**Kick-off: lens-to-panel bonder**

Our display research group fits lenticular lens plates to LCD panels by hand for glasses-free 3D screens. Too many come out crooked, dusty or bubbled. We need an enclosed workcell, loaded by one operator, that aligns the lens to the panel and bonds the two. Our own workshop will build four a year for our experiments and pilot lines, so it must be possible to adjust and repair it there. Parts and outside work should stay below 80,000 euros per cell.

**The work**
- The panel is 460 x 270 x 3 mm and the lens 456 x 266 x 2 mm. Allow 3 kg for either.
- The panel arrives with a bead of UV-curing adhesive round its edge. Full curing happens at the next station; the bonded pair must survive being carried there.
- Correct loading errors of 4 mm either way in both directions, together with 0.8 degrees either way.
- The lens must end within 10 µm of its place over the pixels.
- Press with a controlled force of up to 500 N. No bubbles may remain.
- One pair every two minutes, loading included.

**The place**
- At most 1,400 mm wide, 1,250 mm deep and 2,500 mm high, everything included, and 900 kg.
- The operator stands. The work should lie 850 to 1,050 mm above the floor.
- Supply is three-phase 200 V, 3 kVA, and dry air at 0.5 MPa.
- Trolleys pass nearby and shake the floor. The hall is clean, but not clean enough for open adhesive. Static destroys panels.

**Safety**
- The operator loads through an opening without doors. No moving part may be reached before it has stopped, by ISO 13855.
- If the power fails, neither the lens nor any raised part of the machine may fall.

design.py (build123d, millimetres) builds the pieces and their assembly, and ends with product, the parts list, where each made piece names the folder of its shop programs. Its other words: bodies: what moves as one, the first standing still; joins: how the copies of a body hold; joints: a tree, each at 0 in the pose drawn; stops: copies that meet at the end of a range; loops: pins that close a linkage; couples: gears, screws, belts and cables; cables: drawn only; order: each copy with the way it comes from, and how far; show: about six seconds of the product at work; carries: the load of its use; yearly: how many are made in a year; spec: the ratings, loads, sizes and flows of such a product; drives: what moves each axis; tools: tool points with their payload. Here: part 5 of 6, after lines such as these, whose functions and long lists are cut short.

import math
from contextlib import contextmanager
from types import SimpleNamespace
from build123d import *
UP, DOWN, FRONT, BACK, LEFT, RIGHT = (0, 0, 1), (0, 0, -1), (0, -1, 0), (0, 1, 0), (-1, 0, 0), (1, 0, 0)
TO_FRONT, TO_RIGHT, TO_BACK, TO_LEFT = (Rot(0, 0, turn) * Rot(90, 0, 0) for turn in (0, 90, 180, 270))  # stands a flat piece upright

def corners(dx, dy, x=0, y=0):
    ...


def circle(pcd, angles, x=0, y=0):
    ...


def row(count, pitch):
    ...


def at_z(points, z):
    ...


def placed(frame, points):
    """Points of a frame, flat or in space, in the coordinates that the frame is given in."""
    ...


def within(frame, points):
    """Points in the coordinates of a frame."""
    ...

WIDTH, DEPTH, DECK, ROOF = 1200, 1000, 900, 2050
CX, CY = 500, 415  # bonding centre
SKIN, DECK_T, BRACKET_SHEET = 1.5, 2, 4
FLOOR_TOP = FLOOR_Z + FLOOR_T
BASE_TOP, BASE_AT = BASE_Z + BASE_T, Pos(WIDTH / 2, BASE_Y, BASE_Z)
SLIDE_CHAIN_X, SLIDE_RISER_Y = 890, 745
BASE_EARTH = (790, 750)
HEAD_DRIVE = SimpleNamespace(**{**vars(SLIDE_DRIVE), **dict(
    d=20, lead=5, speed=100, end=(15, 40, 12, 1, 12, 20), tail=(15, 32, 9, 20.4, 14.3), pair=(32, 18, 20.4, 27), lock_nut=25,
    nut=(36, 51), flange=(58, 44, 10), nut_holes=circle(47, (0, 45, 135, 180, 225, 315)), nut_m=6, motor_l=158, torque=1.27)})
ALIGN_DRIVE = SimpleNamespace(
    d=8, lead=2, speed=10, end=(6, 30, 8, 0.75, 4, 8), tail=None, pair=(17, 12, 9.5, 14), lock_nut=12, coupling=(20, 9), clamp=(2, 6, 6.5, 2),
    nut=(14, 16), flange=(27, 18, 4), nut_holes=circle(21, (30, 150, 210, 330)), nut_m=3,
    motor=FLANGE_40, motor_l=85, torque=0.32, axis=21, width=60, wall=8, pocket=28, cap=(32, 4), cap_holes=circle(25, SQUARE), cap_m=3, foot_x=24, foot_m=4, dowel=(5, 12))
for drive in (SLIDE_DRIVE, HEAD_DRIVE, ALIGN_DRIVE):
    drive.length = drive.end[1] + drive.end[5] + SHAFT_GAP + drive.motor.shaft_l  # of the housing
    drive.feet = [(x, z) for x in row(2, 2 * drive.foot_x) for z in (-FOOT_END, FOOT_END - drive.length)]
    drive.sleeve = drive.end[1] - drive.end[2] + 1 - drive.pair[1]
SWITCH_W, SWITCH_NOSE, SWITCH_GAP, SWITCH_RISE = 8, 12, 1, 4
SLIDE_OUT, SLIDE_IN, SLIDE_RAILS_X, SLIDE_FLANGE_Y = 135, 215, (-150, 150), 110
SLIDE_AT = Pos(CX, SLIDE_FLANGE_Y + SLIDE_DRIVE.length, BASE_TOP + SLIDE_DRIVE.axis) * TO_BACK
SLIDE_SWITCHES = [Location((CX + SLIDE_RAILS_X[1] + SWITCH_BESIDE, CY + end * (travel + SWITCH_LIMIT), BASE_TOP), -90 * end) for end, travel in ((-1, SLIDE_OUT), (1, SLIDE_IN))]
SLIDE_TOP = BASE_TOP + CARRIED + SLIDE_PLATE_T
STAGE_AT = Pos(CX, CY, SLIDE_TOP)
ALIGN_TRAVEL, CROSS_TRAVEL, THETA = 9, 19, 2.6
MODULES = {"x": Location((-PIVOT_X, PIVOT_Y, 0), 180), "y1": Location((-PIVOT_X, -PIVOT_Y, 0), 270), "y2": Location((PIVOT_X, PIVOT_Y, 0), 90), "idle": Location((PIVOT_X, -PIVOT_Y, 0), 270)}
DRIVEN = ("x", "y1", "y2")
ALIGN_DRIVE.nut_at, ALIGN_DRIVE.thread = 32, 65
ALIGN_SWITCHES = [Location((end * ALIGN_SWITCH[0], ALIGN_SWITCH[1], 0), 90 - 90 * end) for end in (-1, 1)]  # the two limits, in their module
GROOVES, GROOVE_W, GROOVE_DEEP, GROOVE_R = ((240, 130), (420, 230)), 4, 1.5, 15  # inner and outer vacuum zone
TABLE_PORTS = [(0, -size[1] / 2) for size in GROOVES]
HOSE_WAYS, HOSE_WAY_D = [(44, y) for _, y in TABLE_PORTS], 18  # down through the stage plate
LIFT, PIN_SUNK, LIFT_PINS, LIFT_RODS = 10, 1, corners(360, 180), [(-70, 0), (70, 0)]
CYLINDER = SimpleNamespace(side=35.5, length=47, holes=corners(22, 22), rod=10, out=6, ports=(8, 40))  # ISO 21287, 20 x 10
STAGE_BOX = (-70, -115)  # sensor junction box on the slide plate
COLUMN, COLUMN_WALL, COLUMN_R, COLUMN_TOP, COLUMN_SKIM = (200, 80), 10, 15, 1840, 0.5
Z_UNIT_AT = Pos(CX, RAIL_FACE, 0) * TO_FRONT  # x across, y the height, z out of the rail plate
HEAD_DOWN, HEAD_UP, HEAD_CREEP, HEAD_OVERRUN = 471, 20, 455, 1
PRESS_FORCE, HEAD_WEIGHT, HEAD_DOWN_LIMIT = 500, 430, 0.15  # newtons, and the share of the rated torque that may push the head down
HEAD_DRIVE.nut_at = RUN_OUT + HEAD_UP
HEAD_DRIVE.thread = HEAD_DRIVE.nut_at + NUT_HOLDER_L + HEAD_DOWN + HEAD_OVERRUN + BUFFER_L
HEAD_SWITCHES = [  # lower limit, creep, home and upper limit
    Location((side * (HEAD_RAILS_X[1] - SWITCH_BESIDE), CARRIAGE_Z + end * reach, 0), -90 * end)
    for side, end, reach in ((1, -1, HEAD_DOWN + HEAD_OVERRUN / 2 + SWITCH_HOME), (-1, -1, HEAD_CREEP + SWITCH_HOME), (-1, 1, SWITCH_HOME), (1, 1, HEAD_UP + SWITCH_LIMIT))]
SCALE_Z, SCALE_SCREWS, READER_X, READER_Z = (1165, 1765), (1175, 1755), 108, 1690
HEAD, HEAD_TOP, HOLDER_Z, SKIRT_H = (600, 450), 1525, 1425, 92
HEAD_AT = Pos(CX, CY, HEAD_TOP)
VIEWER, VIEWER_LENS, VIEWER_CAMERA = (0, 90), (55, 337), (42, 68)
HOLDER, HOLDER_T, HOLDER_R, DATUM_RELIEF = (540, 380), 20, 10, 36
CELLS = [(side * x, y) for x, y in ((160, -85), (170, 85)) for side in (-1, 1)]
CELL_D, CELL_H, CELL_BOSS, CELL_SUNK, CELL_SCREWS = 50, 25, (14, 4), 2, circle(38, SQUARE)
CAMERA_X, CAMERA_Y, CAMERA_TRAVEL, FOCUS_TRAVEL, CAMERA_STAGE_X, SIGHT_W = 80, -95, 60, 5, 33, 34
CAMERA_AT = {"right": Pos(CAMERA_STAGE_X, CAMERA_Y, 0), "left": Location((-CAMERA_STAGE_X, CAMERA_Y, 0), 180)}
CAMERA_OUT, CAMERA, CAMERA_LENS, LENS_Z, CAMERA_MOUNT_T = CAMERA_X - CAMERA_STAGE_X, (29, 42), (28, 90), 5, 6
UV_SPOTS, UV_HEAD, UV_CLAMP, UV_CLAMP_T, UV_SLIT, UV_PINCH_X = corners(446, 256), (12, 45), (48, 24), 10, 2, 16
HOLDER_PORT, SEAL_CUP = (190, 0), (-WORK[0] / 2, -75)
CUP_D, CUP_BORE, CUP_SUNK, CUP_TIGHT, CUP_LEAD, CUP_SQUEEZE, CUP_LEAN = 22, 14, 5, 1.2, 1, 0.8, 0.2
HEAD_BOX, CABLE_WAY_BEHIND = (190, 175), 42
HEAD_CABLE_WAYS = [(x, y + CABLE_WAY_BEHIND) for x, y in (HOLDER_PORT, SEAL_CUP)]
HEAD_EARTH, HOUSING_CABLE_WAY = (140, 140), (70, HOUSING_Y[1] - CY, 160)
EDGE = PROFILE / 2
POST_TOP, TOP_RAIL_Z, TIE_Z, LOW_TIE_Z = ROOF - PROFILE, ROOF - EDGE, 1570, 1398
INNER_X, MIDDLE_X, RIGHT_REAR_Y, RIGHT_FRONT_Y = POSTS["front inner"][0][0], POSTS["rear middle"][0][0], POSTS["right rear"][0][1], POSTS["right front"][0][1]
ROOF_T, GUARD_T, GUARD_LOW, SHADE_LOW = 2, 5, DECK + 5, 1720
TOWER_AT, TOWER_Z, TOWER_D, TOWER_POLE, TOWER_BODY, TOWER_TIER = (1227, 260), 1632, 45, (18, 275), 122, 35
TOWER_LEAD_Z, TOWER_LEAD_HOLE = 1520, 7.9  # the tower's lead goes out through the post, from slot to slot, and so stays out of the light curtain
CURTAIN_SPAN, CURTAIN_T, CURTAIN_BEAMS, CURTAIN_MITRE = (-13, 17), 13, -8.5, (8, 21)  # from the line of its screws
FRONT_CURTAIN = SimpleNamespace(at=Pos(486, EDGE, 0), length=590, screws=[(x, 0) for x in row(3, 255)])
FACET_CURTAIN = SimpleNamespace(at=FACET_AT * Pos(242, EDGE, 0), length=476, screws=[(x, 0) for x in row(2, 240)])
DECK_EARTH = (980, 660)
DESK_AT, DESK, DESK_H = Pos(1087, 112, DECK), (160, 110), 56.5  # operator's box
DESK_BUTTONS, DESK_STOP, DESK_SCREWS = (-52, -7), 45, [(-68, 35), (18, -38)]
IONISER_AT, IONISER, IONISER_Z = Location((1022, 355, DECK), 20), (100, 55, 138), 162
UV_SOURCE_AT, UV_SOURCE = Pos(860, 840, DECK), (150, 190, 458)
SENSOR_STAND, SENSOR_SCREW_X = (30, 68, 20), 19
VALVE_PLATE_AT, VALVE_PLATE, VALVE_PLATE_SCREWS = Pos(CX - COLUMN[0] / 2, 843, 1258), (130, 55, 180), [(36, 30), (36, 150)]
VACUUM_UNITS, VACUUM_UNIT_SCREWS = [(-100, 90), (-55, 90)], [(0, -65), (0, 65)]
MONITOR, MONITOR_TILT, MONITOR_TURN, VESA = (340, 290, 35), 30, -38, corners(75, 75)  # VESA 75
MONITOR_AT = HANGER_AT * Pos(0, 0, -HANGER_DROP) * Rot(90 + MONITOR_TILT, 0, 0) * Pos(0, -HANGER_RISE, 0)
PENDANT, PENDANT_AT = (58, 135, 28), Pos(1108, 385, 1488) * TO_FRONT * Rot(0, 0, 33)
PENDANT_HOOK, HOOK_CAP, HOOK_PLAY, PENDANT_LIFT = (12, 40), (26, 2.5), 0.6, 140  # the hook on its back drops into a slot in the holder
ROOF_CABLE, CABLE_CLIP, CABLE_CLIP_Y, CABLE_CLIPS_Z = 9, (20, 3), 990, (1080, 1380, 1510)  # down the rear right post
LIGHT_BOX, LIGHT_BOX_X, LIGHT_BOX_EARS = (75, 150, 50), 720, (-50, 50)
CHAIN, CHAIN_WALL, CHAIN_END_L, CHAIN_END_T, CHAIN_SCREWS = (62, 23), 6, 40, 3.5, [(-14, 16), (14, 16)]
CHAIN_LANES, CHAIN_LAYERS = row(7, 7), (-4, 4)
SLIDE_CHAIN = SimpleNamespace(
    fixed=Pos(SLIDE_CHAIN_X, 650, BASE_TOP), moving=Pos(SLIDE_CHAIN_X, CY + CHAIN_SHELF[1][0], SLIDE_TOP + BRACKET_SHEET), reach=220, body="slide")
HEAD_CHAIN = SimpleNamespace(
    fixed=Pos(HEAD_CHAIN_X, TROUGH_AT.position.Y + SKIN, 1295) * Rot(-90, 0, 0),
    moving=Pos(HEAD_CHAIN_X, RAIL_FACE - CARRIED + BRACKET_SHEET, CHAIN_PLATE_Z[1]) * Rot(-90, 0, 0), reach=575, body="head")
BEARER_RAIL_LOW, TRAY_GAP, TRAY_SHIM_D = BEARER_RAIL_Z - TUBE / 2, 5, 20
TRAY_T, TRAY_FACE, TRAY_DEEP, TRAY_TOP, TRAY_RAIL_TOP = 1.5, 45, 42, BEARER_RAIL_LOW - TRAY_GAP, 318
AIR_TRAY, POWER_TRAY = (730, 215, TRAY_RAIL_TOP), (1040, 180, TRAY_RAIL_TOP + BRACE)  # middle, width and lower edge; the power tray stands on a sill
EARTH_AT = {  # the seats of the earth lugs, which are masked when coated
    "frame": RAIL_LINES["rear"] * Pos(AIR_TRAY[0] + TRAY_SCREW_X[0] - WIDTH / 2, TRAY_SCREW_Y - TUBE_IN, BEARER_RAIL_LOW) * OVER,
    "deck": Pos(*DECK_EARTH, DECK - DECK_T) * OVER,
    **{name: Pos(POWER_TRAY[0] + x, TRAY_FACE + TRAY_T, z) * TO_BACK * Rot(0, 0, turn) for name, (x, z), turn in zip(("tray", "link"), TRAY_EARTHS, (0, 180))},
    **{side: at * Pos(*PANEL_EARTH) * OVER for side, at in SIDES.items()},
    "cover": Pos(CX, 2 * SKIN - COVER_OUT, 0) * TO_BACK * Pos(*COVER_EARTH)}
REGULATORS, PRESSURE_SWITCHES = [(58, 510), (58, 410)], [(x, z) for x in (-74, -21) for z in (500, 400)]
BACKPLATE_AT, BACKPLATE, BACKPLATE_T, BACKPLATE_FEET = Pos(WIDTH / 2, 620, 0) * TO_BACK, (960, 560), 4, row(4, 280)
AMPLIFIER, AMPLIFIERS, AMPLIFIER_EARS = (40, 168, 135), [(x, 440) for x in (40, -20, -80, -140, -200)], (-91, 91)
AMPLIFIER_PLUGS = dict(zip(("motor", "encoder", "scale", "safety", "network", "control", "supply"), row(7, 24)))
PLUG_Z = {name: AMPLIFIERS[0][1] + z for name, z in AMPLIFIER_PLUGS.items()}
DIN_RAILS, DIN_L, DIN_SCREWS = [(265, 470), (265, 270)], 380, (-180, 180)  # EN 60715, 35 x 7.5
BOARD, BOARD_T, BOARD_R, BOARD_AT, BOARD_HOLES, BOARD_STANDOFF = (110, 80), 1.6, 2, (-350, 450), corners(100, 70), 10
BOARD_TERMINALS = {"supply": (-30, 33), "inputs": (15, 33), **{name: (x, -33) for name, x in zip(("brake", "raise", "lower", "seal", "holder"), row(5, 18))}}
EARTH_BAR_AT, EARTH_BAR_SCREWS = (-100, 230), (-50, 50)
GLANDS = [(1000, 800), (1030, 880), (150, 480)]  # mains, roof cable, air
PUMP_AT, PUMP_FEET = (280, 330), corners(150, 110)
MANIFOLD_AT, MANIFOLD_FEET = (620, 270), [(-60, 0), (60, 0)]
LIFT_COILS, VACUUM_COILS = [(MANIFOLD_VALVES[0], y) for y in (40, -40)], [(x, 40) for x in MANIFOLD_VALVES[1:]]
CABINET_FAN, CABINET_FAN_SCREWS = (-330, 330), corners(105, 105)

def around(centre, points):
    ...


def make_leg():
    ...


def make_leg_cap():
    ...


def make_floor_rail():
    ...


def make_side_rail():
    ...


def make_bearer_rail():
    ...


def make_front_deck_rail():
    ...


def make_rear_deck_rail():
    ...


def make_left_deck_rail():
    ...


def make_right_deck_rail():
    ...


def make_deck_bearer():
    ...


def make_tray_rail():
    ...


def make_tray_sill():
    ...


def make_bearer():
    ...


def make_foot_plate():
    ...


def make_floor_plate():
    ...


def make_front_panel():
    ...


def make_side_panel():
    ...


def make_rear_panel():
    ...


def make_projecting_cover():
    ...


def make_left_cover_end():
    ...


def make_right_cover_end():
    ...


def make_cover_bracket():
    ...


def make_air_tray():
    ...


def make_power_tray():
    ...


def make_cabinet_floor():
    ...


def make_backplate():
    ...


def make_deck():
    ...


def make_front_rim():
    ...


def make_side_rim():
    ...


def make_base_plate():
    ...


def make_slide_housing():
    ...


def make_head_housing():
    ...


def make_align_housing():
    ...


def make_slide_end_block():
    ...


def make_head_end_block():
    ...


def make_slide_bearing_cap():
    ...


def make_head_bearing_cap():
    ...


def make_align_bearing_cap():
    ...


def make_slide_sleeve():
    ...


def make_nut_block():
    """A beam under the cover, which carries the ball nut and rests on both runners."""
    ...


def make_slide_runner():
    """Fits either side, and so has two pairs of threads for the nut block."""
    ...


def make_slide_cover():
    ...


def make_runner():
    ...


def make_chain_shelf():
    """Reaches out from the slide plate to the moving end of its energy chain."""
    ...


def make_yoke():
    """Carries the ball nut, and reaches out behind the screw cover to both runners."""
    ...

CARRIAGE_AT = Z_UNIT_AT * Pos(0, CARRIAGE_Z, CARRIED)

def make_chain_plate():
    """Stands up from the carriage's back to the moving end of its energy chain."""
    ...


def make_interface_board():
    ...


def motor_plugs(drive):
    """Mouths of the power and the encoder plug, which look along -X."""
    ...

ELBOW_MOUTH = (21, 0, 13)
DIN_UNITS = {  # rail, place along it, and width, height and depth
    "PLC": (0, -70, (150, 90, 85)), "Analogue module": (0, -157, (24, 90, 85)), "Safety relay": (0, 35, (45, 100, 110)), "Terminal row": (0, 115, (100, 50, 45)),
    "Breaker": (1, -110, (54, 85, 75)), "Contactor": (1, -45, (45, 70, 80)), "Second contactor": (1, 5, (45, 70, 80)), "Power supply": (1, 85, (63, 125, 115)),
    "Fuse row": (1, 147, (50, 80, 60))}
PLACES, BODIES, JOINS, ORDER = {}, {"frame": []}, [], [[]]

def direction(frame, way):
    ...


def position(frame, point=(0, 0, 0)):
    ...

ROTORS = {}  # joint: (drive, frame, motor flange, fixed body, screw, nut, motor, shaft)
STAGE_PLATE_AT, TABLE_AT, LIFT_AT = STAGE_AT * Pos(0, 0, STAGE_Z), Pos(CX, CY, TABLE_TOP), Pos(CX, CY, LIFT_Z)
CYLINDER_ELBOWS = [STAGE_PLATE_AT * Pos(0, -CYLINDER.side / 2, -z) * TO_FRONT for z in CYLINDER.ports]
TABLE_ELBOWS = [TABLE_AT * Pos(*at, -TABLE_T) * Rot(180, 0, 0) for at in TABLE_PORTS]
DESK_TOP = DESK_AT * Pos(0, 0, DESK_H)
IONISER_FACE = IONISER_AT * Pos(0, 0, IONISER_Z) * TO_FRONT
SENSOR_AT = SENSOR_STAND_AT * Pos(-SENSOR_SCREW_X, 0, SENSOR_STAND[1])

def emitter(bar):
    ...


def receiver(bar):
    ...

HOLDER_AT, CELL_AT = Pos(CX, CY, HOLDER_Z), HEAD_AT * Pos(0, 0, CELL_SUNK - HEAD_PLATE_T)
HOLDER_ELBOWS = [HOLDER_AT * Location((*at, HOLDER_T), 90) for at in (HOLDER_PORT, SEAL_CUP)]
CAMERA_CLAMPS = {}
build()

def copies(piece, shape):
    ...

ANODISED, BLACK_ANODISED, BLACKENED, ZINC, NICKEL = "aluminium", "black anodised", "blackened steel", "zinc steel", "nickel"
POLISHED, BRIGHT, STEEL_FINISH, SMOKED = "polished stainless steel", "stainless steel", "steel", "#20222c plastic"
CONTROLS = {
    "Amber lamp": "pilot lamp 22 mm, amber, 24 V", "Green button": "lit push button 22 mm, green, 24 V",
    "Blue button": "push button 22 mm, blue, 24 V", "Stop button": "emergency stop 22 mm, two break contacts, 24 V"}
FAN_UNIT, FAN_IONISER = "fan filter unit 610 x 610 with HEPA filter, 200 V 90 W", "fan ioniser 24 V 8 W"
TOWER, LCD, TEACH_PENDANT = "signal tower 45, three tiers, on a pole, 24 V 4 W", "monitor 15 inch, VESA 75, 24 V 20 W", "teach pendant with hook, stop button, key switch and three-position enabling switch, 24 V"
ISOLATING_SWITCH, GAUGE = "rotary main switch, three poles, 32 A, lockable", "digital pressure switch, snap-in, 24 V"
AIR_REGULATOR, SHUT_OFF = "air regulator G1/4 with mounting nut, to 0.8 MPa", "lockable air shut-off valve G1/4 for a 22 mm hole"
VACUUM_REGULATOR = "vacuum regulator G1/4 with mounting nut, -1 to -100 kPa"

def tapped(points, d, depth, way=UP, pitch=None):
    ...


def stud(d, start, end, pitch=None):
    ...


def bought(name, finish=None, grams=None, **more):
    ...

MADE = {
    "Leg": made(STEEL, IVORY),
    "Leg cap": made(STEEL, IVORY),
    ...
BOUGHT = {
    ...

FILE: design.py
    "Fan switch": bought(FAN_UNIT, "black plastic", 15),
    "Tower pole": bought(TOWER, STEEL_FINISH, 110, threads=stud(TOWER_POLE[0], 0, -32, 1.5)),
    "Tower nut": bought(TOWER, STEEL_FINISH, 20, threads=tapped([(0, 0, 8)], TOWER_POLE[0], 8, pitch=1.5)),
    "Tower body": bought(TOWER, "white plastic", 120),
    "Green tier": bought(TOWER, "#10a070 plastic", 35),
    "Amber tier": bought(TOWER, "#f2e6c8 plastic", 35),
    "Red tier": bought(TOWER, "#d82850 plastic", 35),
    "Tower cap": bought(TOWER, "white plastic", 8),
    "Monitor": bought(LCD, "#1c2444 plastic", 2300, threads=tapped(at_z(VESA, 0), 4, 9, DOWN)),
    "Monitor screen": bought(LCD, "#24386a plastic", 600),
    "Pendant": bought(TEACH_PENDANT, "#cfc8b4 plastic", 280),
    "Pendant stop": bought(TEACH_PENDANT, "red plastic", 10),
    "Front curtain": bought("flat safety light curtain 590, type 4, resolution 14 mm, no dead zone, 24 V", "dark grey paint", 270),
    "Facet curtain": bought("flat safety light curtain 476, type 4, resolution 14 mm, no dead zone, 24 V", "dark grey paint", 220),
    "Curtain spacer": bought("aluminium spacer for M5, 12 x 2", ANODISED, 0.5),
    "Strap post": bought("earthing post for a wrist strap, 4 mm bore, stud M5", "black plastic", 14, threads=stud(5, 0, -10)),
    "Cable clip": bought("self-adhesive cable tie mount 20 x 20, with tie", "white plastic", 2, material="PA6"),
    "Ioniser": bought(FAN_IONISER, "#d4d4d8 plastic", 450, threads=[t for way in (LEFT, RIGHT) for t in tapped([(way[0] * IONISER[0] / 2, 0, 0)], 5, 10, way)]),
    "Ioniser grille": bought(FAN_IONISER, "dark grey plastic", 18),
    "Amber lamp": bought(CONTROLS["Amber lamp"], "#ff9a40 plastic", 8),
    "Amber lamp bezel": bought(CONTROLS["Amber lamp"], "black plastic", 14, threads=stud(22, -1, -14, 1.5)),
    "Amber lamp contacts": bought(CONTROLS["Amber lamp"], "black plastic", 30, threads=tapped([(0, 0, 0)], 22, 15, pitch=1.5)),
    "Green button": bought(CONTROLS["Green button"], "#10c878 plastic", 8),
    "Green button bezel": bought(CONTROLS["Green button"], "black plastic", 14, threads=stud(22, -1, -14, 1.5)),
    "Green button contacts": bought(CONTROLS["Green button"], "black plastic", 30, threads=tapped([(0, 0, 0)], 22, 15, pitch=1.5)),
    "Blue button": bought(CONTROLS["Blue button"], "#2858c8 plastic", 8),
    "Blue button bezel": bought(CONTROLS["Blue button"], "black plastic", 14, threads=stud(22, -1, -14, 1.5)),
    "Blue button contacts": bought(CONTROLS["Blue button"], "black plastic", 30, threads=tapped([(0, 0, 0)], 22, 15, pitch=1.5)),
    "Stop button": bought(CONTROLS["Stop button"], "#d02020 plastic", 8),
    "Stop button bezel": bought(CONTROLS["Stop button"], "black plastic", 14, threads=stud(22, -1, -14, 1.5)),
    "Stop button contacts": bought(CONTROLS["Stop button"], "black plastic", 30, threads=tapped([(0, 0, 0)], 22, 15, pitch=1.5)),
    "Box spacer": bought("hexagon standoff M4 x 55, brass", NICKEL, 18, threads=tapped([(0, 0, DESK_H - SKIN)], 4, 10) + tapped([(0, 0, 0)], 4, 10, DOWN)),
    "Main switch": bought(ISOLATING_SWITCH, "dark grey plastic", 180, threads=tapped(at_z(corners(48, 48), 0), 4, 9)),
    "Main switch plate": bought(ISOLATING_SWITCH, "black plastic", 25),
    "Main switch knob": bought(ISOLATING_SWITCH, "dark grey plastic", 18),
    "Air regulator": bought(AIR_REGULATOR, ANODISED, 280, threads=stud(30, 0, 12, 1.5)),
    "Air regulator knob": bought(AIR_REGULATOR, "black plastic", 40, threads=tapped([(0, 0, 0)], 30, 12, DOWN, 1.5)),
    "Vacuum regulator": bought(VACUUM_REGULATOR, ANODISED, 280, threads=stud(30, 0, 12, 1.5)),
    "Vacuum regulator knob": bought(VACUUM_REGULATOR, "black plastic", 40, threads=tapped([(0, 0, 0)], 30, 12, DOWN, 1.5)),
    "Pressure switch": bought(GAUGE, "dark grey plastic", 40, material="ABS"),
    "Pressure display": bought(GAUGE, "#f03c78 plastic", 1),
    "Air valve": bought(SHUT_OFF, ANODISED, 150, threads=stud(22, 0, 9, 1.5)),
    "Air valve handle": bought(SHUT_OFF, "dark grey plastic", 15, threads=tapped([(0, 0, 0)], 22, 9, DOWN, 1.5)),
    "Servo amplifier": bought("servo amplifier 200 V, to 400 W, 2.8 A, with safe stop 1, safe torque off, a torque limit each way, a scale input, a built-in 10 W braking resistor and a control supply of its own", "dark grey plastic", 900),
    "DIN rail": bought("top-hat rail EN 60715, 35 x 7.5", ZINC, 136),
    "PLC": bought("motion PLC, five axes, 64 inputs and outputs, 24 V 30 W", "light grey plastic", 750, material="PA6"),
    "Analogue module": bought("input module on the PLC's side bus, four channels 4 to 20 mA, 16 bit, 1 ms, 24 V 2 W", "light grey plastic", 120, material="PA6"),
    "Safety relay": bought("safety controller, 20 inputs, twelve safe outputs with an off-delay each, monitored reset, 24 V 8 W", "light grey plastic", 300, material="PA6"),
    "Terminal row": bought("row of 20 spring terminals 2.5 mm2, six of them with fuses 2 A and 4 A", "light grey plastic", 180, material="PA6"),
    "Breaker": bought("earth leakage circuit breaker, three poles, 15 A, 30 mA", "light grey plastic", 350, material="PA6"),
    "Contactor": bought("contactor, three poles, 18 A, mirror contact, coil 24 V", "light grey plastic", 480, material="PA6"),
    "Second contactor": bought("contactor, three poles, 18 A, mirror contact, coil 24 V", "light grey plastic", 480, material="PA6"),
    "Fuse row": bought("row of ten fuse terminals 5 x 20, 250 V 4 A", "light grey plastic", 160, material="PA6"),
    "Power supply": bought("power supply 200 V to 24 V 10 A", "light grey plastic", 1000, material="PA6"),
    "Earth bar": bought("earth bar, brass, 12 ways", "brass", 90),
    "Earth lug": bought("ring terminal M5 for 2.5 mm2, with toothed lock washer", ZINC, 2),
    "Cable gland": bought("cable gland M25 x 1.5", "black plastic", 20, threads=stud(25, 0, -10, 1.5)),
    "Gland nut": bought("lock nut M25 x 1.5, nylon", "black plastic", 4, threads=tapped([(0, 0, 6)], 25, 6, pitch=1.5)),
    "Grommet 40": bought("rubber grommet for a 40 mm hole, 40 x 32, 2 mm panel", "black rubber", 7, material="rubber", flexible=True),
    "Grommet 25": bought("rubber grommet for a 25 mm hole, 25 x 19, 2 mm panel", "black rubber", 3, material="rubber", flexible=True),
    "Cable bush": bought("flanged nylon cable bush 6 x 8 x 30", "black plastic", 1),
    "Vacuum pump": bought("dry diaphragm vacuum pump 200 V 60 W, 20 l/min", "grey paint", 4500),
    "Vacuum tank": bought("vacuum tank 2 l with feet, and a check valve to the pump", "grey paint", 1900),
    "Valve manifold": bought("manifold with four solenoid valves 24 V 1 W: one 5/3 with closed centre and two coils, three 3/2 normally closed", "light grey plastic", 600),
    "Vision computer": bought("fanless vision computer 24 V 60 W", "dark grey paint", 5500),
    "Cabinet fan": bought("fan 120 x 25, 24 V 3 W", "black plastic", 160, threads=tapped(at_z(CABINET_FAN_SCREWS, 0), 4, 12)),
    "Display panel": bought("liquid crystal panel, 20 inch", "#181c24 plastic", 900, material="glass", prop=True),
    "Lens plate": bought("lenticular lens plate, 20 inch", "clear", 600, material="glass", prop=True),
}
SCREW_KINDS = {"Screw": ("ISO4762", BRIGHT), "Black screw": ("ISO4762", BLACKENED), "Button screw": ("ISO7380", BRIGHT), "Sunk screw": ("ISO10642", BRIGHT)}
for piece in PLACES:
    kind, _, size = piece.rpartition(" ")
    if kind in SCREW_KINDS and piece not in MADE:
        BOUGHT[piece] = {"bought": f"{SCREW_KINDS[kind][0]} {size}", "finish": SCREW_KINDS[kind][1]}

# ---------------------------------------------------------------- axes


def slide(name, on, moves, at, axis, span, **more):
    return {"name": name, "type": "slide", "on": on, "moves": moves, "at": at, "axis": axis, "range": span if isinstance(span, tuple) else (-span, span), **more}


def thrust(drive):
    """What the motor's rated torque gives at the nut, at 90 % efficiency."""
    return round(0.9 * 2000 * math.pi * drive.torque / drive.lead)


PIVOTS = {name: position(STAGE_PLATE_AT * module) for name, module in MODULES.items()}
JOINTS = [
    slide("slide", "frame", "slide", position(STAGE_AT), BACK, (-SLIDE_OUT, SLIDE_IN)),
    *[slide(f"align {name}", "slide", f"saddle {name}", at, RIGHT if name == "x" else BACK, ALIGN_TRAVEL if name in DRIVEN else CROSS_TRAVEL) for name, at in PIVOTS.items()],
    *[slide(f"cross {name}", f"saddle {name}", f"pivot {name}", at, BACK if name == "x" else RIGHT, CROSS_TRAVEL) for name, at in PIVOTS.items()],
    {"name": "theta", "type": "hinge", "on": "pivot x", "moves": "table", "at": PIVOTS["x"], "axis": UP, "range": (-THETA, THETA)},
    slide("lift", "table", "lift", position(LIFT_AT), UP, (0, LIFT)),
    slide("work", "table", "work", position(TABLE_AT), UP, (0, 150), loose=True),  # the work is held by vacuum, raised by the pins and taken out by hand
    slide("head", "frame", "head", position(CARRIAGE_AT), UP, (-HEAD_DOWN, HEAD_UP)),
    slide("pendant", "frame", "pendant", position(PENDANT_AT), direction(PENDANT_AT, BACK), (0, PENDANT_HOOK[1]), lifts_off=True)]  # its weight keeps its hook in the holder's slot
for side, at in CAMERA_AT.items():
    carrier, camera = f"{side} camera slide", f"{side} camera"
    JOINTS.append(slide(carrier, "head", carrier, position(HEAD_AT * at), BACK, CAMERA_TRAVEL, holds_by=CAMERA_CLAMPS[carrier]))
    JOINTS.append(slide(f"{side} focus", carrier, camera, position(HEAD_AT * at, (9, 0, 56)), UP, FOCUS_TRAVEL, holds_by=CAMERA_CLAMPS[camera]))
COUPLES, DRIVES = [], [{"joint": "lift", "by": ["Lift cylinder-1", "Lift rod-1"], "rated": 157, "peak": 188, "speed": 10}]
# Rated and peak are what the motors give. The amplifiers limit the torque: to 30 % of rated on the alignment axes (270 N, 17 N m on the guide block).
# The head has a limit each way. Upward it is the rated torque, which leaves 1000 N over its weight. Downward its weight does most of the pressing, and
# the motor adds 15 % at most: 535 N on the work after 110 N of drag, and 645 N with none. In a quick stop, head and slide may brake with their peak torque.
# The last 2 mm are run at 1 mm/s until the load cells read the pressing force; before that, and in teach mode, 50 N on the cells stops the head.
PRESS_LIMIT = HEAD_WEIGHT + round(HEAD_DOWN_LIMIT * thrust(HEAD_DRIVE))
for joint, unit in ROTORS.items():
    axis = next(j["axis"] for j in JOINTS if j["name"] == joint)
    JOINTS.append({"name": f"{joint} rotor", "type": "hinge", "on": unit.fixed, "moves": f"{joint} rotor", "at": position(unit.at), "axis": axis})
    COUPLES.append({"follows": f"{joint} rotor", "drive": joint, "ratio": -360 / unit.drive.lead, "between": [unit.screw, unit.nut], "unit": True})
    DRIVES.append({"joint": joint, "by": [unit.motor, unit.shaft], "rated": thrust(unit.drive), "peak": 3 * thrust(unit.drive), "speed": unit.drive.speed, "brake": joint in ("head", "slide")})

SUCTION = [  # from each groove, and from the sealing cup, to the fitting that its hose is pushed into; and how many bar below the room
    *[(position(TABLE_AT, (*port, -GROOVE_DEEP / 2)), elbow, 0.6) for port, elbow in zip(TABLE_PORTS, TABLE_ELBOWS)],
    (position(HOLDER_AT, (*HOLDER_PORT, GROOVE_DEEP / 2)), HOLDER_ELBOWS[0], 0.6), (position(HOLDER_AT, (*SEAL_CUP, -CUP_SQUEEZE)), HOLDER_ELBOWS[1], 0.03)]

# ---------------------------------------------------------------- cables and hoses

CABLES = []
BLACK, GREY_LEAD, ORANGE, GREEN, WHITE, HOSE, EARTH = "black rubber", "grey plastic", "#b85a1c plastic", "#2c6844 plastic", "white plastic", "#c8ccd4 plastic", "#88b028 plastic"


def cable(d, finish, *way):
    """Straight runs between the points, joined by bends of 3.2 d; a fourth number is that bend's own radius.
    A name in the list is the body that carries the points after it."""
    body, points = "frame", []
    for item in way:
        if isinstance(item, str):
            body = item
        else:
            points.append((body, Vector(item[:3]), (*item, 3.2 * d)[3]))
    runs = [(b[1] - a[1]).normalized() for a, b in zip(points, points[1:])]
    through = []
    for (body, p, radius), before, after in zip(points, [runs[0], *runs], [*runs, runs[-1]]):
        back = radius * math.tan(math.radians(before.get_angle(after)) / 2)
        ends = [(p - before * back, before), (p + after * back, after)] if back > 0.1 else [(p, before)]
        through += [[body, [round(v, 1) for v in at], [round(v, 3) for v in run]] for at, run in ends]
    CABLES.append({"d": d, "finish": finish, "through": through})


def lead(frame, point, way, length):
    """A plug's mouth, and a point straight out from it."""
    return [position(frame, point), position(frame, tuple(Vector(point) + Vector(way) * length))]


def from_unit(name, x, z, y):
    """From the front of a unit on a top-hat rail, straight back to the lane at y."""
    rail, along, (_, _, deep) = DIN_UNITS[name]
    mouth = position(BACKPLATE_AT * Pos(*DIN_RAILS[rail]), (along - x, z, deep))
    return [mouth, (mouth[0], y, mouth[2])]


def from_amplifier(k, plug, y):
    mouth = position(BACKPLATE_AT * Pos(*AMPLIFIERS[k]), (0, AMPLIFIER_PLUGS[plug], AMPLIFIER[2] + 12))
    return [mouth, (mouth[0], y, mouth[2])]


def from_board(name, y, out=18):
    x, edge = BOARD_TERMINALS[name]
    side = math.copysign(1, edge)
    return then(lead(BACKPLATE_AT * Pos(*BOARD_AT, BOARD_STANDOFF - BACKPLATE_T), (x, edge + 4 * side, 5), (0, side, 0), out), y=y)


def from_computer(x, z):
    return [(x, 500, FLOOR_TOP + 110), (x, 500, z)]


def from_earth_bar(way, y):
    x, front, z = position(BACKPLATE_AT * Pos(*EARTH_BAR_AT), (row(12, 7.5)[way], 0, 8))
    return [(x, front, z), (x, y, z)]


def to_motor(joint, plug, length):
    unit = ROTORS[joint]
    return lead(unit.flange, motor_plugs(unit.drive)[plug], LEFT, length)[::-1]


def then(points, **moves):
    """Goes on from the last point, along one axis after the other."""
    points = list(points)
    for key, value in moves.items():
        points.append(tuple(value if axis == key[0] else v for axis, v in zip("xyz", points[-1])))
    return points


INNER, OUTER = CHAIN_LAYERS[::-1]


def in_chain(chain, across, inward, ends=CHAIN_END_L):
    """From the comb of a chain's fixed end, round its bend, to the comb of its moving end."""
    _, y, rise = within(chain.fixed, [tuple(chain.moving.position)])[0]
    near, far = CHAIN[1] / 2 + math.copysign(1, rise) * inward, CHAIN[1] / 2 + rise - math.copysign(1, rise) * inward
    radius = abs(far - near) / 2
    start, *bend, end = placed(chain.fixed, [(across, ends, near), *[(across, -chain.reach - radius, z) for z in (near, far)], (across, y + ends, far)])
    return [start, chain.body, *[(*p, radius - 0.5) for p in bend], end]


def to_slide(start, lane, layer, level):
    """Under the base plate, up through its window and along the chain; then to its lane behind the stage."""
    run = in_chain(SLIDE_CHAIN, CHAIN_LANES[lane], layer)
    x, _, z = run[0]
    return then([*then(start, z=level, x=x, y=SLIDE_RISER_Y - layer, z2=z), *run], y=CY + 170 + 6.5 * lane)


def under_stage(start, lane, layer, level, y):
    """On from there, and forward between the modules to y."""
    return then(to_slide(start, lane, layer, level), x=CX + 119 - 7 * lane, y=y)


def riser(start, x, y, level):
    """Up through the rear window of the base plate, and over to its place under the trough."""
    return then(start, z=level, x=x + 110, y=y, z2=x + 175, x2=x)


def trough_lane(lane, layer):
    return in_chain(HEAD_CHAIN, CHAIN_LANES[lane], layer)[0][:2]


def to_head(start, lane, layer, z, y):
    """Up the trough and along the chain; then out past the carriage, down to z and forward to y."""
    run = in_chain(HEAD_CHAIN, CHAIN_LANES[lane], layer)
    x, rear, top = run[-1]
    return then([*start, *run, (x, rear, top - 15), (x + 30, rear, top - 65)], z=z, y=y)


def cabinet_to_head(start, lane, layer, level, z, y):
    return to_head(riser(start, *trough_lane(lane, layer), level), lane, layer, z, y)


def through_cheeks(run, x, z):
    """Through the windows of both cheeks, and down to the head plate's left side."""
    return [*then(run, x=CX - 140), (x, run[-1][1], z)]


def to_switch(at, length):
    return lead(at, (-SWITCH_W, 0, SWITCH_RISE + SWITCH_W / 2), LEFT, length)[::-1]


def curtain_lead(half, bar, x, length):
    return lead(half(bar), (x, CURTAIN_SPAN[1], CURTAIN_T / 2), BACK, length)


def to_lug(at):
    return lead(at, (0, 18, 2.5), BACK, 30)[::-1]


MANIFOLD_PORT, MANIFOLD_TOP, TANK_TOP, PUMP_TOP = (FLOOR_TOP + z for z in (13, 56, 106, 150))

# Rails:  200 V three-phase, 15 A: mains, main switch, earth leakage breaker; from there two contactors in series to the five amplifiers (0.9 to 2.8 A,
#         three times that at peak), and the fuse row, all in 2.5 mm2; 0.75 mm2 to each motor. The fuse row (4 A) feeds the amplifiers' control supply,
#         the 24 V supply, the pump, the fan filter unit and the UV controller, so that encoders and network stay on at every stop.
#         24 V, 10 A: power supply, fused terminal row; from there PLC, safety relay, interface board, computer, lights, ioniser, fan, sensors.
#         5 V for encoders and scale from the servo amplifiers, and for the load cells from the bridge amplifier, whose 24 V come in its signal cable;
#         cameras and monitor are fed by the computer, in their data cables.
# Earth:  from the earth bar to the mains, and to a lug each on frame, power tray, deck, base plate, head, the side and rear panels and the projecting cover; the front panel is linked to the power tray;
#         each mains unit has its own core.
# Motors: each has a power and an encoder cable to its own amplifier; the amplifiers hang on the PLC's network.
#         What the descending head feeds back goes into its amplifier's braking resistor.
#         The scale's reader has a screened cable of its own to the scale input of the head's amplifier.
# Force:  the four load cells (0.63 mV each at 500 N) end at the bridge amplifier on the head plate. Its four outputs, 4 to 20 mA for -250 to 250 N, go in a
#         screened cable of their own to the PLC's analogue module. Their sum is the force; a broken loop stops the head.
# Board:  five PLC outputs switch the brakes of head and slide (one output, 0.3 A each), the lift valve's two coils, "raise" and "lower", and the vacuum valves of sealing cup and holder.
#         The manifold's three vacuum valves (42 mA each) and the trigger of the UV controller hang on the PLC itself.
# Stop:   light curtains, stop button and pendant go in two channels to the safety relay, which reports to the PLC. It makes a safe stop 1. From a broken beam:
#          20 ms  (curtain 10, relay 10) it orders the quick stop, and opens the leads of both brakes, both lift coils and the UV controller;
#          40 ms  all stands, after 5 to answer and a ramp of 15: 1.5 of its 3.8 N m on the descending head (1.4 kg cm2, 126 rad/s), 0.7 of 1.9 on the slide (1.6 kg cm2, 63 rad/s).
#                 Both brakes (1.3 N m, against the head's 0.34) have closed, and the relay's off-delay is set to take the motors' torque off now (STO).
#         After a reset the torque comes on first, and then the brakes open.
#         ISO 13855 asks 100 mm for up to 50 ms: the slide keeps 110 from the beams, and the head 137. The brakes alone stop the head in 64 ms, or 128 mm, and the slide in 48 ms, or 96 mm.
#         The stop buttons also drop both contactors with the STO; each has its own coil lead, and its mirror contact is watched. Only the blue button resets.
#         With the pendant's key turned, its enabling switch stands in for the curtains, and the axes jog at 10 mm/s.
#         With both coils off the lift valve shuts both ports, so the pins stay where they are. Without current the holder's valve is open behind its
#         check valve and all other valves on the tank are shut, so the lens does not fall.
# Inputs: limit, creep and reed switches, pressure and vacuum switches, work sensor, start buttons and the pendant's keys go to the PLC,
#         those on the slide by way of a junction box.
# Air:    0.5 MPa through shut-off valve and regulator to the manifold, and through two throttles to the lift cylinder.
#         Vacuum from pump and tank to the holder, and through the vacuum regulator to the manifold, for the table and the sealing cup's own regulator.

cable(12, GREY_LEAD, (1560, 545, 6), (1315, 573, 6), (1162, 656, 6), (1000, 720, 6), (*GLANDS[0], 60), *then([(*GLANDS[0], 260)], x=1110, y=200), (1110, 200, 455), (1084, 150, 455), (1084, 94.5, 455))
cable(10, GREY_LEAD, *then(from_unit("Breaker", 15, 12, 915), x=1125, y=170), (1125, 170, 425), (1064, 140, 425), (1064, 94.5, 425))
cable(4, EARTH, *then(from_earth_bar(0, 700), x=GLANDS[0][0], y=GLANDS[0][1] - 8, z=FLOOR_TOP + 30))
cable(4, EARTH, *then(from_earth_bar(1, 720), z=260, x=860, z2=540, y=840, x2=BASE_EARTH[0], z3=BASE_TOP + 2.5, y2=BASE_EARTH[1] + 18))
cable(4, EARTH, *then(from_earth_bar(2, 740), z=200, x=1120, y=EARTH_AT["right"].position.Y, z2=278), *to_lug(EARTH_AT["right"]))
cable(4, EARTH, *then(from_earth_bar(3, 940), x=EARTH_AT["rear"].position.X, z=278), *to_lug(EARTH_AT["rear"]))
cable(4, EARTH, *then(from_earth_bar(4, 660), z=650, y=90, x=EARTH_AT["cover"].position.X, z2=788), *to_lug(EARTH_AT["cover"]))
cable(4, EARTH, *then(cabinet_to_head(from_earth_bar(5, 835), 1, INNER, 545, 1582, 645), z=HEAD_TOP + 2.5), *to_lug(HEAD_AT * Pos(*HEAD_EARTH)))
cable(4, EARTH, *then(from_earth_bar(6, 930), z=BEARER_RAIL_LOW - 2.5), *to_lug(EARTH_AT["frame"]))
cable(4, EARTH, *then(from_earth_bar(7, 650), z=190, x=1100, y=120, z2=524), (EARTH_AT["tray"].position.X, 120, 542), *to_lug(EARTH_AT["tray"]))

cable(4, EARTH, *then(lead(EARTH_AT["link"], (0, 18, 2.5), BACK, 13), y=90, z=265, x=EARTH_AT["front"].position.X, y2=SKIN + 2.5), to_lug(EARTH_AT["front"])[1])
cable(4, EARTH, *then(from_earth_bar(8, 710), z=300, x=1136, z2=820, x2=DECK_EARTH[0], z3=DECK - DECK_T - 2.5), to_lug(EARTH_AT["deck"])[1])
cable(4, EARTH, *then(from_earth_bar(9, 865), x=60, z=278, y=EARTH_AT["left"].position.Y), *to_lug(EARTH_AT["left"]))
cable(9, BLACK, *from_unit("Breaker", -15, -12, 760), *from_unit("Contactor", -10, -12, 760)[::-1])
cable(9, BLACK, *from_unit("Contactor", 12, 0, 740), *from_unit("Second contactor", 0, 0, 740)[::-1])
cable(9, BLACK, *then(from_unit("Second contactor", 0, -12, 800), z=350, x=500, z2=PLUG_Z["supply"]), *from_amplifier(0, "supply", 800)[::-1])
cable(9, BLACK, *then(from_unit("Breaker", 0, -15, 815), z=190, x=188, z2=255), from_unit("Fuse row", 0, -15, 815)[0])
cable(6, BLACK, *then(from_unit("Fuse row", -5, 12, 812), z=365, x=515, z2=PLUG_Z["control"]), *from_amplifier(0, "control", 812)[::-1])
for k in range(len(AMPLIFIERS) - 1):
    for d, finish, plug in ((9, BLACK, "supply"), (6, BLACK, "control"), (5, GREEN, "network"), (5, GREY_LEAD, "safety")):
        cable(d, finish, *from_amplifier(k, plug, 797), *from_amplifier(k + 1, plug, 797)[::-1])
cable(6, BLACK, *from_unit("Fuse row", 18, -15, 770), *from_unit("Power supply", 15, -15, 770)[::-1])
cable(7, BLACK, *then(from_unit("Fuse row", -18, -12, 830), z=200, x=95, y=330), (PUMP_AT[0] - 60, PUMP_AT[1], 200))

# The stop circuit in the cabinet
cable(4, GREY_LEAD, *then(from_unit("Safety relay", 18, -21, 762), z=320, x=372, z2=282), from_unit("Contactor", -8, 12, 762)[0])  # coil and mirror contact
cable(4, GREY_LEAD, *then(from_unit("Safety relay", 12, -21, 755), z=282), from_unit("Second contactor", -18, 12, 755)[0])  # coil and mirror contact
cable(5, GREY_LEAD, *then(from_unit("Safety relay", 6, -21, 786), z=392, x=525, z2=PLUG_Z["safety"]), *from_amplifier(0, "safety", 786)[::-1])  # quick stop and safe torque off
cable(5, GREY_LEAD, *from_unit("Safety relay", 18, 0, 752), *from_unit("PLC", -50, 0, 752)[::-1])
cable(4, BLACK, *then(from_board("brake", 845), x=315, z=462), from_unit("Safety relay", 15, -8, 845)[0])
for k, (name, (x, y)) in enumerate(zip(("raise", "lower"), around(MANIFOLD_AT, LIFT_COILS))):  # each coil of the lift valve, by way of the relay
    mouth = from_unit("Safety relay", 9 - 8 * k, -13, 0)[0]
    cable(4, GREY_LEAD, *then(from_board(name, 853 + 6 * k, 24 + 6 * k), x=mouth[0], z=mouth[2]), mouth)
    cable(4, GREY_LEAD, *then(from_unit("Safety relay", 8 + 10 * k, 14, 750), z=608 + 14 * k, y=y, x=x, z2=MANIFOLD_TOP))

# 24 V and signals in the cabinet
cable(6, GREY_LEAD, *then(from_unit("Power supply", -15, 20, 770), z=462), from_unit("Terminal row", 15, -8, 770)[0])
cable(4, GREY_LEAD, *then(from_unit("Terminal row", 40, 0, 755), x=288), from_unit("Safety relay", -12, 0, 755)[0])
cable(4, GREY_LEAD, *then(from_unit("Terminal row", 30, 10, 765), x=345), from_unit("PLC", -60, 10, 765)[0])
cable(5, GREEN, *then(from_unit("PLC", 65, PLUG_Z["network"] - DIN_RAILS[0][1], 790), x=560), from_amplifier(0, "network", 790)[0])
cable(5, GREEN, *then(from_unit("PLC", 55, 10, 740), z=585, y=480, x=840, z2=FLOOR_TOP + 110))
cable(6, GREY_LEAD, *then(from_unit("Terminal row", 20, 10, 700), z=600, y=470, x=860, z2=FLOOR_TOP + 110))
cable(5, GREY_LEAD, *then(from_unit("PLC", 45, 10, 770), z=555, x=935), *from_board("inputs", 770, 22)[::-1])
cable(4, GREY_LEAD, *then(from_unit("Terminal row", 0, 10, 778), z=548, x=980), *from_board("supply", 778)[::-1])
for k, (x, y) in enumerate(around(MANIFOLD_AT, VACUUM_COILS)):
    cable(4, GREY_LEAD, *then(from_unit("PLC", 29, 15 - 6 * k, 745 + 6 * k), z=630 + 6 * k, y=y, x=x, z2=MANIFOLD_TOP))
cable(3, BLACK, *then(from_unit("Terminal row", -40, -8, 945), z=330, x=930, y=DEPTH - SKIN - 25))
cable(5, GREY_LEAD, *then(from_unit("PLC", 35, 10, 730), z=615, y=150, x=1005, z2=482, y2=90.5))
cable(4, GREY_LEAD, (1005, 90.5, 472), (1005, 115, 472), (1005, 115, 400), (1005, 90.5, 400))
for k, (x, z) in enumerate(PRESSURE_SWITCHES):
    cable(3, GREY_LEAD, *then(from_unit("PLC", 5 + 6 * k, 15, 720), z=575 + 4 * k, y=170 + 5 * k, x=AIR_TRAY[0] + x + 8 - 4 * k, z2=z + 8, y2=TRAY_FACE + 28))
for k, at in enumerate(SLIDE_SWITCHES):
    end = to_switch(at, 20)
    cable(3, GREY_LEAD, *then(from_unit("PLC", -10 - 6 * k, 15, 850 + 5 * k), z=690, x=715 + 5 * k, z2=end[0][2], y=end[0][1]), *end)

# Air and vacuum in the cabinet
cable(10, HOSE, (250, DEPTH, 5), (250, 600, 5), (150, 560, 5), (*GLANDS[2], 60), *then([(*GLANDS[2], 348)], y=140, x=715, y2=91.5))
cable(8, HOSE, (737, 70, 348), (770, 70, 348), (788, 80, 365), (788, 80, 385))
cable(8, HOSE, *then([(788, 108.5, 410), (788, 200, 410)], z=250, x=720, y=270, z2=MANIFOLD_PORT, x2=668))
cable(8, HOSE, *then([(250, 350, PUMP_TOP), (250, 350, 345)], x=400, y=480, z=TANK_TOP))
cable(8, HOSE, *then([(520, 480, TANK_TOP), (520, 480, 320)], y=180, x=870, z=510, y2=80, x2=813))
cable(8, HOSE, *then([(788, 108.5, 510), (788, 222, 510)], z=290, x=535), (535, 255, MANIFOLD_PORT), (572, 255, MANIFOLD_PORT))
for k, (x, z) in enumerate(PRESSURE_SWITCHES):
    cable(4, HOSE, *then([(AIR_TRAY[0] + x - 8, TRAY_FACE + 28, z - 8), (AIR_TRAY[0] + x - 8, 120 + 6 * k, z - 8)], x=587 + 22 * k - 5, y=250, z=MANIFOLD_TOP))

# The links of both energy chains are drawn as their side bands
for chain in (SLIDE_CHAIN, HEAD_CHAIN):
    for across, inward in corners(CHAIN[0] - CHAIN_WALL, CHAIN[1] - CHAIN_WALL) + [(x, 0) for x in row(2, CHAIN[0] - CHAIN_WALL)]:
        cable(CHAIN_WALL, "black plastic", *in_chain(chain, across, inward, 0))

# Loading slide and stage
cable(4, BLACK, *then(from_unit("Safety relay", -18, 10, 762), z=575, x=340, z2=680, y=64, x2=430, z3=SLIDE_AT.position.Z, x3=470))  # the slide's brake
for plug, (d, name, finish, y, layer) in enumerate(((7, "motor", ORANGE, 840, OUTER), (6, "encoder", GREEN, 820, INNER))):
    end = to_motor("slide", plug, 70 - 10 * plug)
    cable(d, finish, *then(from_amplifier(0, name, y), z=610, x=end[0][0], z2=660 + 10 * plug, y=end[0][1]), *end)
    end = to_motor("align y2", plug, 23 + 7 * plug)
    cable(6, finish, *then(to_slide(from_amplifier(3, name, y), 0, layer, 575 + 8 * plug), x=end[0][0]), *end)
    run, end = under_stage(from_amplifier(2, name, y), 4, layer, 591 + 8 * plug, CY + 8 - 7 * plug), to_motor("align y1", plug, 43 + 7 * plug)
    over = [(x, run[-1][1], SLIDE_TOP + z) for x, z in ((CX - 225, 50), (CX - 295, 50), (end[0][0], ALIGN_DRIVE.axis))]
    cable(6, finish, *then(run, x=CX - 185), *over, *end)
    end = to_motor("align x", plug, 30 - 8 * plug)
    cable(6, finish, *under_stage(from_amplifier(1, name, y), 5, layer, 607 + 8 * plug, end[0][1]), *end)
BOX_X, BOX_REAR = CX + STAGE_BOX[0], CY + STAGE_BOX[1] + 20
cable(5, GREY_LEAD, *then(under_stage(from_unit("PLC", 60, -10, 805), 2, INNER, 568, CY - 50), x=BOX_X + 20, y=BOX_REAR))
for k, (elbow, layer) in enumerate(zip(CYLINDER_ELBOWS, (OUTER, INNER))):
    start, end = [(583 + 8 * k, 235, MANIFOLD_PORT), (583 + 8 * k, 205, MANIFOLD_PORT)], lead(elbow, ELBOW_MOUTH, RIGHT, 77)[::-1]
    cable(6, HOSE, *under_stage(start, 3, layer, 623 + 8 * k, CY + 60), "table", *end)
for k, (elbow, way, layer) in enumerate(zip(TABLE_ELBOWS, HOSE_WAYS, (OUTER, INNER))):
    start, end = [(609 + 22 * k, 235, MANIFOLD_PORT), (609 + 22 * k, 205, MANIFOLD_PORT)], lead(elbow, ELBOW_MOUTH, RIGHT, way[0] - ELBOW_MOUTH[0])[::-1]
    run = under_stage(start, 1, layer, 639 + 8 * k, CY + way[1])
    cable(6, HOSE, *run, "table", (*end[0][:2], run[-1][2]), *end)
for k, (name, switch) in enumerate((name, switch) for name in ("y1", "x", "y2") for switch in ALIGN_SWITCHES):
    module, x = STAGE_AT * MODULES[name], BOX_X - 24 + 7 * k
    start = to_switch(module * switch, 10)[::-1]
    inboard = position(module, (within(module, start)[1][0], 55, 2))
    cable(3, GREY_LEAD, "slide", *start, inboard, (x, BOX_REAR + 30, SLIDE_TOP + 8), (x, BOX_REAR, SLIDE_TOP + 8))
for side in (-1, 1):
    start = lead(STAGE_PLATE_AT, (side * CYLINDER.side / 2, 0, -24), (side, 0, 0), 12)
    cable(2.5, BLACK, "table", *start, "slide", *then([(start[1][0], BOX_REAR - 20 - 4 * side, start[1][2])], x=BOX_X - 5 * side, z=SLIDE_TOP + 28))

# Column and head
BEHIND_CHAIN, BOX_TOP = 897, HEAD_TOP + 28
for plug, (d, name, finish) in enumerate(((8, "motor", ORANGE), (6, "encoder", GREEN))):
    end = to_motor("head", plug, 35)
    cable(d, finish, *then(riser(from_amplifier(4, name, 835 - 16 * plug), 616 + 9 * plug, BEHIND_CHAIN, 560 - 10 * plug), z=end[0][2], x=end[0][0]), *end)
cable(4, BLACK, *then(riser(from_unit("Safety relay", 15, 8, 845), 632, BEHIND_CHAIN, 530), z=1870, x=430, y=790, x2=470))  # brake
for k, (at, x, z) in enumerate(zip(HEAD_SWITCHES, (604, 608, 655, 661), (946, 940, 1860, 1856))):
    up, (_, end) = riser(from_unit("PLC", -22 - 5 * k, 15, 790), x, BEHIND_CHAIN, 665 + 5 * k), to_switch(Z_UNIT_AT * at, 20)
    cable(3, GREY_LEAD, *(then(up, z=z, x=end[0], y=end[1]) if z > COLUMN_TOP else then(up, z=z, y=end[1], x=end[0])), end)
cable(7, BLACK, *cabinet_to_head(from_unit("Analogue module", -5, 15, 829), 2, OUTER, 648, 1590, 640), (690, 590, 1590), (690, 590, BOX_TOP))  # bridge amplifier
cable(4, GREEN, *then(cabinet_to_head(from_amplifier(4, "scale", 808), 2, INNER, 655, READER_Z, 802), x=CX + READER_X + 11))  # scale reader
for k, ((x, y), way) in enumerate(zip(CELLS, circle(14, (200, 320, 160, 40), *HEAD_CABLE_WAYS[0]))):
    start = position(CELL_AT, (x, y - math.copysign(CELL_D / 2, y), -12))
    cable(3, BLACK, "head", *then([start], y=CY + way[1], x=CX + way[0], z=HEAD_TOP + (14 if y < 0 else 10), y2=CY + HEAD_BOX[1] - 20))
run = cabinet_to_head(then(from_computer(880, 575), y=800), 1, OUTER, 620, 1700, 640)
cable(6, BLACK, *then(run, z=1975, x=CX, y=CY + VIEWER[1], z2=HEAD_TOP + VIEWER_LENS[1] + VIEWER_CAMERA[1]))
for k, ((side, at), layer) in enumerate(zip(CAMERA_AT.items(), (OUTER, INNER))):
    x, y, z = position(HEAD_AT * at, (CAMERA_OUT, 0, LENS_Z + CAMERA_LENS[1] + CAMERA[1] + 4))
    run = cabinet_to_head(then(from_computer(820 - 20 * k, 567), y=800), 0, layer, 630 + 8 * k, 1692 - 7 * k, 490)
    cable(5, BLACK, *then(run, x=CX + 74 - 8 * k, y=420), f"{side} camera", (x, y + 40, z + 30), (x, y, z + 30), (x, y, z))
    lane = trough_lane(4, layer)
    light = then([(LIGHT_BOX_X - 10 - 10 * k, 945, TIE_Z - LIGHT_BOX[1] / 2)], z=1110 - 10 * k, x=lane[0], y=lane[1])
    cable(3, BLACK, *then(to_head(light, 4, layer, 1680 - 4 * k, 480), x=CX + 74 - 8 * k, y=410), f"{side} camera", *then([(x, y + 50, 1640)], z=1600, y=y + CAMERA_LENS[0] / 2))
for x, y in UV_SPOTS:
    k, layer, spot = int(y > 0), OUTER if x < 0 else INNER, (CX + x, CY + y, HOLDER_Z + HOLDER_T + UV_HEAD[1])
    lane = trough_lane(5 + k, layer)
    start = [(UV_SOURCE_AT.position.X - UV_SOURCE[0] / 2, lane[1], 930 + 10 * k), (*lane, 930 + 10 * k)]
    if x < 0:
        run = then(through_cheeks(to_head(start, 5 + k, layer, 1602, 665 - 6 * k), spot[0] + 28 + 6 * k, HEAD_TOP + 14), y=spot[1], x=spot[0])
    elif k:
        run = then(to_head(start, 6, layer, 1582, spot[1]), x=spot[0])
    else:
        run = then([*to_head(start, 5, layer, 1582, 520), (spot[0], 470, HEAD_TOP + 14)], y=spot[1])
    cable(4, BLACK, *run, spot)
for k, (elbow, (x, z), layer) in enumerate(zip(HOLDER_ELBOWS, VACUUM_UNITS[::-1], (INNER, OUTER))):
    unit, lane = VALVE_PLATE_AT * TO_FRONT * Pos(x, z), trough_lane(3, layer)
    low, top = lead(unit, (0, -55, 22), FRONT, 120), lead(unit, (0, 55, 22), BACK, 50)
    source = [(572, 285, MANIFOLD_PORT), (500, 285, MANIFOLD_PORT)] if k else [(440, 480, TANK_TOP)]
    cable(6, HOSE, *then(source, z=610 - 10 * k, x=150 - 10 * k, y=855, z2=800 + 10 * k, x2=325 + 10 * k, z3=1000), *low[::-1])
    cable(4, GREY_LEAD, *then(from_board(("holder", "seal")[k], 915 - 6 * k, 42 - 6 * k), z=560, x=125, z2=640, y=840, z3=820, x2=325 + 10 * k, y2=868, z4=1050), *lead(unit, (8, -55, 12), FRONT, 60)[::-1])
    cable(3, GREY_LEAD, *then(from_unit("PLC", -72, -5 - 8 * k, 848), z=580 + 5 * k, x=115 + 5 * k, z2=830 + 5 * k, x2=327 + 6 * k, z3=1080), *lead(unit, (-8, -55, 12), FRONT, 60)[::-1])
    start, end = then(top, y=935 + 8 * k, z=1050 + 10 * k, x=lane[0], y2=lane[1]), lead(elbow, ELBOW_MOUTH, RIGHT, CABLE_WAY_BEHIND - ELBOW_MOUTH[0])[::-1]
    run = then(through_cheeks(to_head(start, 3, layer, 1602, 672), end[0][0] + 42, HEAD_TOP + 22), y=end[0][1]) if k else to_head(start, 3, layer, 1582, 520)
    cable(6, HOSE, *run, (*end[0][:2], run[-1][2]), *end)

# Deck and enclosure
for k, (x, unit) in enumerate(((DESK_BUTTONS[0], "Safety relay"), (DESK_BUTTONS[1], "PLC"), (DESK_STOP, "Safety relay"))):  # reset, start and stop
    end = position(DESK_TOP, (x, 19, -38 + 4 * k))
    cable(3, GREY_LEAD, *then(from_unit(unit, (-6, -44, 0)[k], 20, 780), z=540 + 5 * k, x=1145 + 6 * k, y=151 - k, z2=800 + 6 * k, x2=1055 + 4 * k, z3=end[2], x3=end[0]), end)
cable(4, GREY_LEAD, *then(from_unit("Safety relay", -12, 20, 790), z=560, x=130, y=835, z2=800, y2=90, z3=935), (210, 90, 935), *curtain_lead(emitter, FRONT_CURTAIN, -276, 20)[::-1])
for half, side in ((emitter, 1), (receiver, -1)):
    cable(3, GREY_LEAD, *curtain_lead(half, FRONT_CURTAIN, 265 * side, 16), *curtain_lead(half, FACET_CURTAIN, -212 * side, 16)[::-1])
cable(3, GREY_LEAD, *then(from_unit("PLC", -66, 20, 800), z=570, x=115, y=850, z2=780, y2=760, z3=DECK + SENSOR_STAND[1] + 6), position(SENSOR_AT, (-16, 8, 6)))


def to_right_grommet(unit, x, k):
    return then(from_unit(unit, x, 5, 900 + 6 * k), z=530 + 7 * k, x=1145 + 7 * k, y=411 + 4.5 * k, z2=780 + 8 * k, x2=1103 + 3.5 * k, z3=960 + 6 * k)


cable(4, "#d8a8c0 plastic", *to_right_grommet("Terminal row", -10, 0), *lead(IONISER_FACE, (IONISER[0] / 2, -45, -25), RIGHT, 25)[::-1])
cable(4, GREY_LEAD, *to_right_grommet("Safety relay", 12, 1), (1160, 330, 1020), (1160, 330, 1950), *curtain_lead(receiver, FACET_CURTAIN, -205, 25)[::-1])
for k, (unit, x) in enumerate((("Safety relay", 0), ("PLC", -34))):  # the pendant's twin lead is 1.7 m long above the deck, to be taken out in front
    slack = [(1085 + 5 * k, 480, 975 + 5 * k), *[(x + 5 * k, y, DECK + 3) for x, y in ((1020, 540), (1020, 740))], *[(1130 - 5 * k, y, DECK + 3) for y in (740, 520)]]
    cable(5, WHITE, *to_right_grommet(unit, x, 2 + k), *slack, (1150 - 5 * k, 620, 990), (1160 - 5 * k, 760, 1150), (1160 - 5 * k, 560, 1330), "pendant", *lead(PENDANT_AT, (2.5 - 5 * k, -PENDANT[1] / 2, 14), FRONT, 22)[::-1])
through_post = then([(WIDTH - EDGE, RIGHT_FRONT_Y + 35, 1060)], z=TOWER_LEAD_Z, y=RIGHT_FRONT_Y - 35)
cable(5, BLACK, *to_right_grommet("PLC", -40, 4), *through_post, (*TOWER_AT, 1565), (*TOWER_AT, TOWER_Z - 32))


def to_rear_grommet(start, k, y=900):
    return then(start, z=600 + 8 * k, x=1150 + 8 * k, z2=790 + 9 * k, x2=1042 + 8 * k, y=y, z3=1000 + 10 * k)


cable(7, BLACK, *then(to_rear_grommet(from_unit("Fuse row", -15, 12, 850), 0), x=UV_SOURCE_AT.position.X + UV_SOURCE[0] / 2))
cable(4, GREY_LEAD, *then(to_rear_grommet(from_unit("Safety relay", -15, -20, 866), 1, 909), x=UV_SOURCE_AT.position.X + UV_SOURCE[0] / 2))  # enable
cable(4, GREY_LEAD, *then(to_rear_grommet(from_unit("PLC", -4, 15, 862), 1, 891), x=UV_SOURCE_AT.position.X + UV_SOURCE[0] / 2))  # trigger
cable(4, GREY_LEAD, *then(to_rear_grommet(from_unit("Terminal row", -25, 5, 858), 1), z=1440, y=945, x=LIGHT_BOX_X, z2=TIE_Z - LIGHT_BOX[1] / 2))
cable(6, BLACK, *then(to_rear_grommet(then(from_computer(900, 570), y=842), 2), z=1930, y=560), *lead(MONITOR_AT, (90, 60, 0), DOWN, 60)[::-1])
ROOF_CABLE_X = WIDTH + GUARD_T + CABLE_CLIP[1] + ROOF_CABLE / 2
cable(ROOF_CABLE, BLACK, *then(from_unit("Fuse row", 10, 12, 880), x=GLANDS[1][0], z=45, y=CABLE_CLIP_Y, x2=ROOF_CABLE_X, z2=2070), (1150, 950, 2066), (900, 480, 2066), (830, 440, 2130), (830, 400, 2130))


if __name__ == "__main__":
    assembly = Compound(children=[
        *copies("Leg", make_leg()),  # Leg
        *copies("Leg cap", make_leg_cap()),  # Leg cap
        *copies("Foot plate", make_foot_plate()),  # Foot plate
        *copies("Floor rail", make_floor_rail()),  # Floor rail
        *copies("Side rail", make_side_rail()),  # Side rail
        *copies("Bearer rail", make_bearer_rail()),  # Bearer rail
        *copies("Front deck rail", make_front_deck_rail()),  # Front deck rail
        *copies("Rear deck rail", make_rear_deck_rail()),  # Rear deck rail
        *copies("Left deck rail", make_left_deck_rail()),  # Left deck rail
        *copies("Right deck rail", make_right_deck_rail()),  # Right deck rail
        *copies("Bearer", make_bearer()),  # Bearer
        *copies("Deck bearer", make_deck_bearer()),  # Deck bearer
        *copies("Tray rail", make_tray_rail()),  # Tray rail
        *copies("Tray sill", make_tray_sill()),  # Tray sill
        *copies("Floor plate", make_floor_plate()),  # Floor plate
        *copies("Front panel", make_front_panel()),  # Front panel
        *copies("Side panel", make_side_panel()),  # Side panel
        *copies("Rear panel", make_rear_panel()),  # Rear panel
        *copies("Projecting cover", make_projecting_cover()),  # Projecting cover
        *copies("Left cover end", make_left_cover_end()),  # Left cover end
        *copies("Right cover end", make_right_cover_end()),  # Right cover end
        *copies("Cover bracket", make_cover_bracket()),  # Cover bracket
        *copies("Air tray", make_air_tray()),  # Air tray
        *copies("Power tray", make_power_tray()),  # Power tray
        *copies("Cabinet floor", make_cabinet_floor()),  # Cabinet floor
        *copies("Backplate", make_backplate()),  # Backplate
        *copies("Deck", make_deck()),  # Deck
        *copies("Front rim", make_front_rim()),  # Front rim
        *copies("Side rim", make_side_rim()),  # Side rim
        *copies("Interface board", make_interface_board()),  # Interface board
        *copies("Base plate", make_base_plate()),  # Base plate
        *copies("Slide housing", make_slide_housing()),  # Slide housing
        *copies("Head housing", make_head_housing()),  # Head housing
        *copies("Align housing", make_align_housing()),  # Align housing
        *copies("Slide end block", make_slide_end_block()),  # Slide end block
        *copies("Head end block", make_head_end_block()),  # Head end block
        *copies("Nut block", make_nut_block()),  # Nut block
        *copies("Yoke", make_yoke()),  # Yoke
        *copies("Runner", make_runner()),  # Runner
        *copies("Slide runner", make_slide_runner()),  # Slide runner
        *copies("Slide cover", make_slide_cover()),  # Slide cover
        *copies("Chain shelf", make_chain_shelf()),  # Chain shelf
        *copies("Chain plate", make_chain_plate()),  # Chain plate
        *copies("Slide bearing cap", make_slide_bearing_cap()),  # Slide bearing cap
        *copies("Head bearing cap", make_head_bearing_cap()),  # Head bearing cap
        *copies("Align bearing cap", make_align_bearing_cap()),  # Align bearing cap
        *copies("Slide sleeve", make_slide_sleeve()),  # Slide sleeve
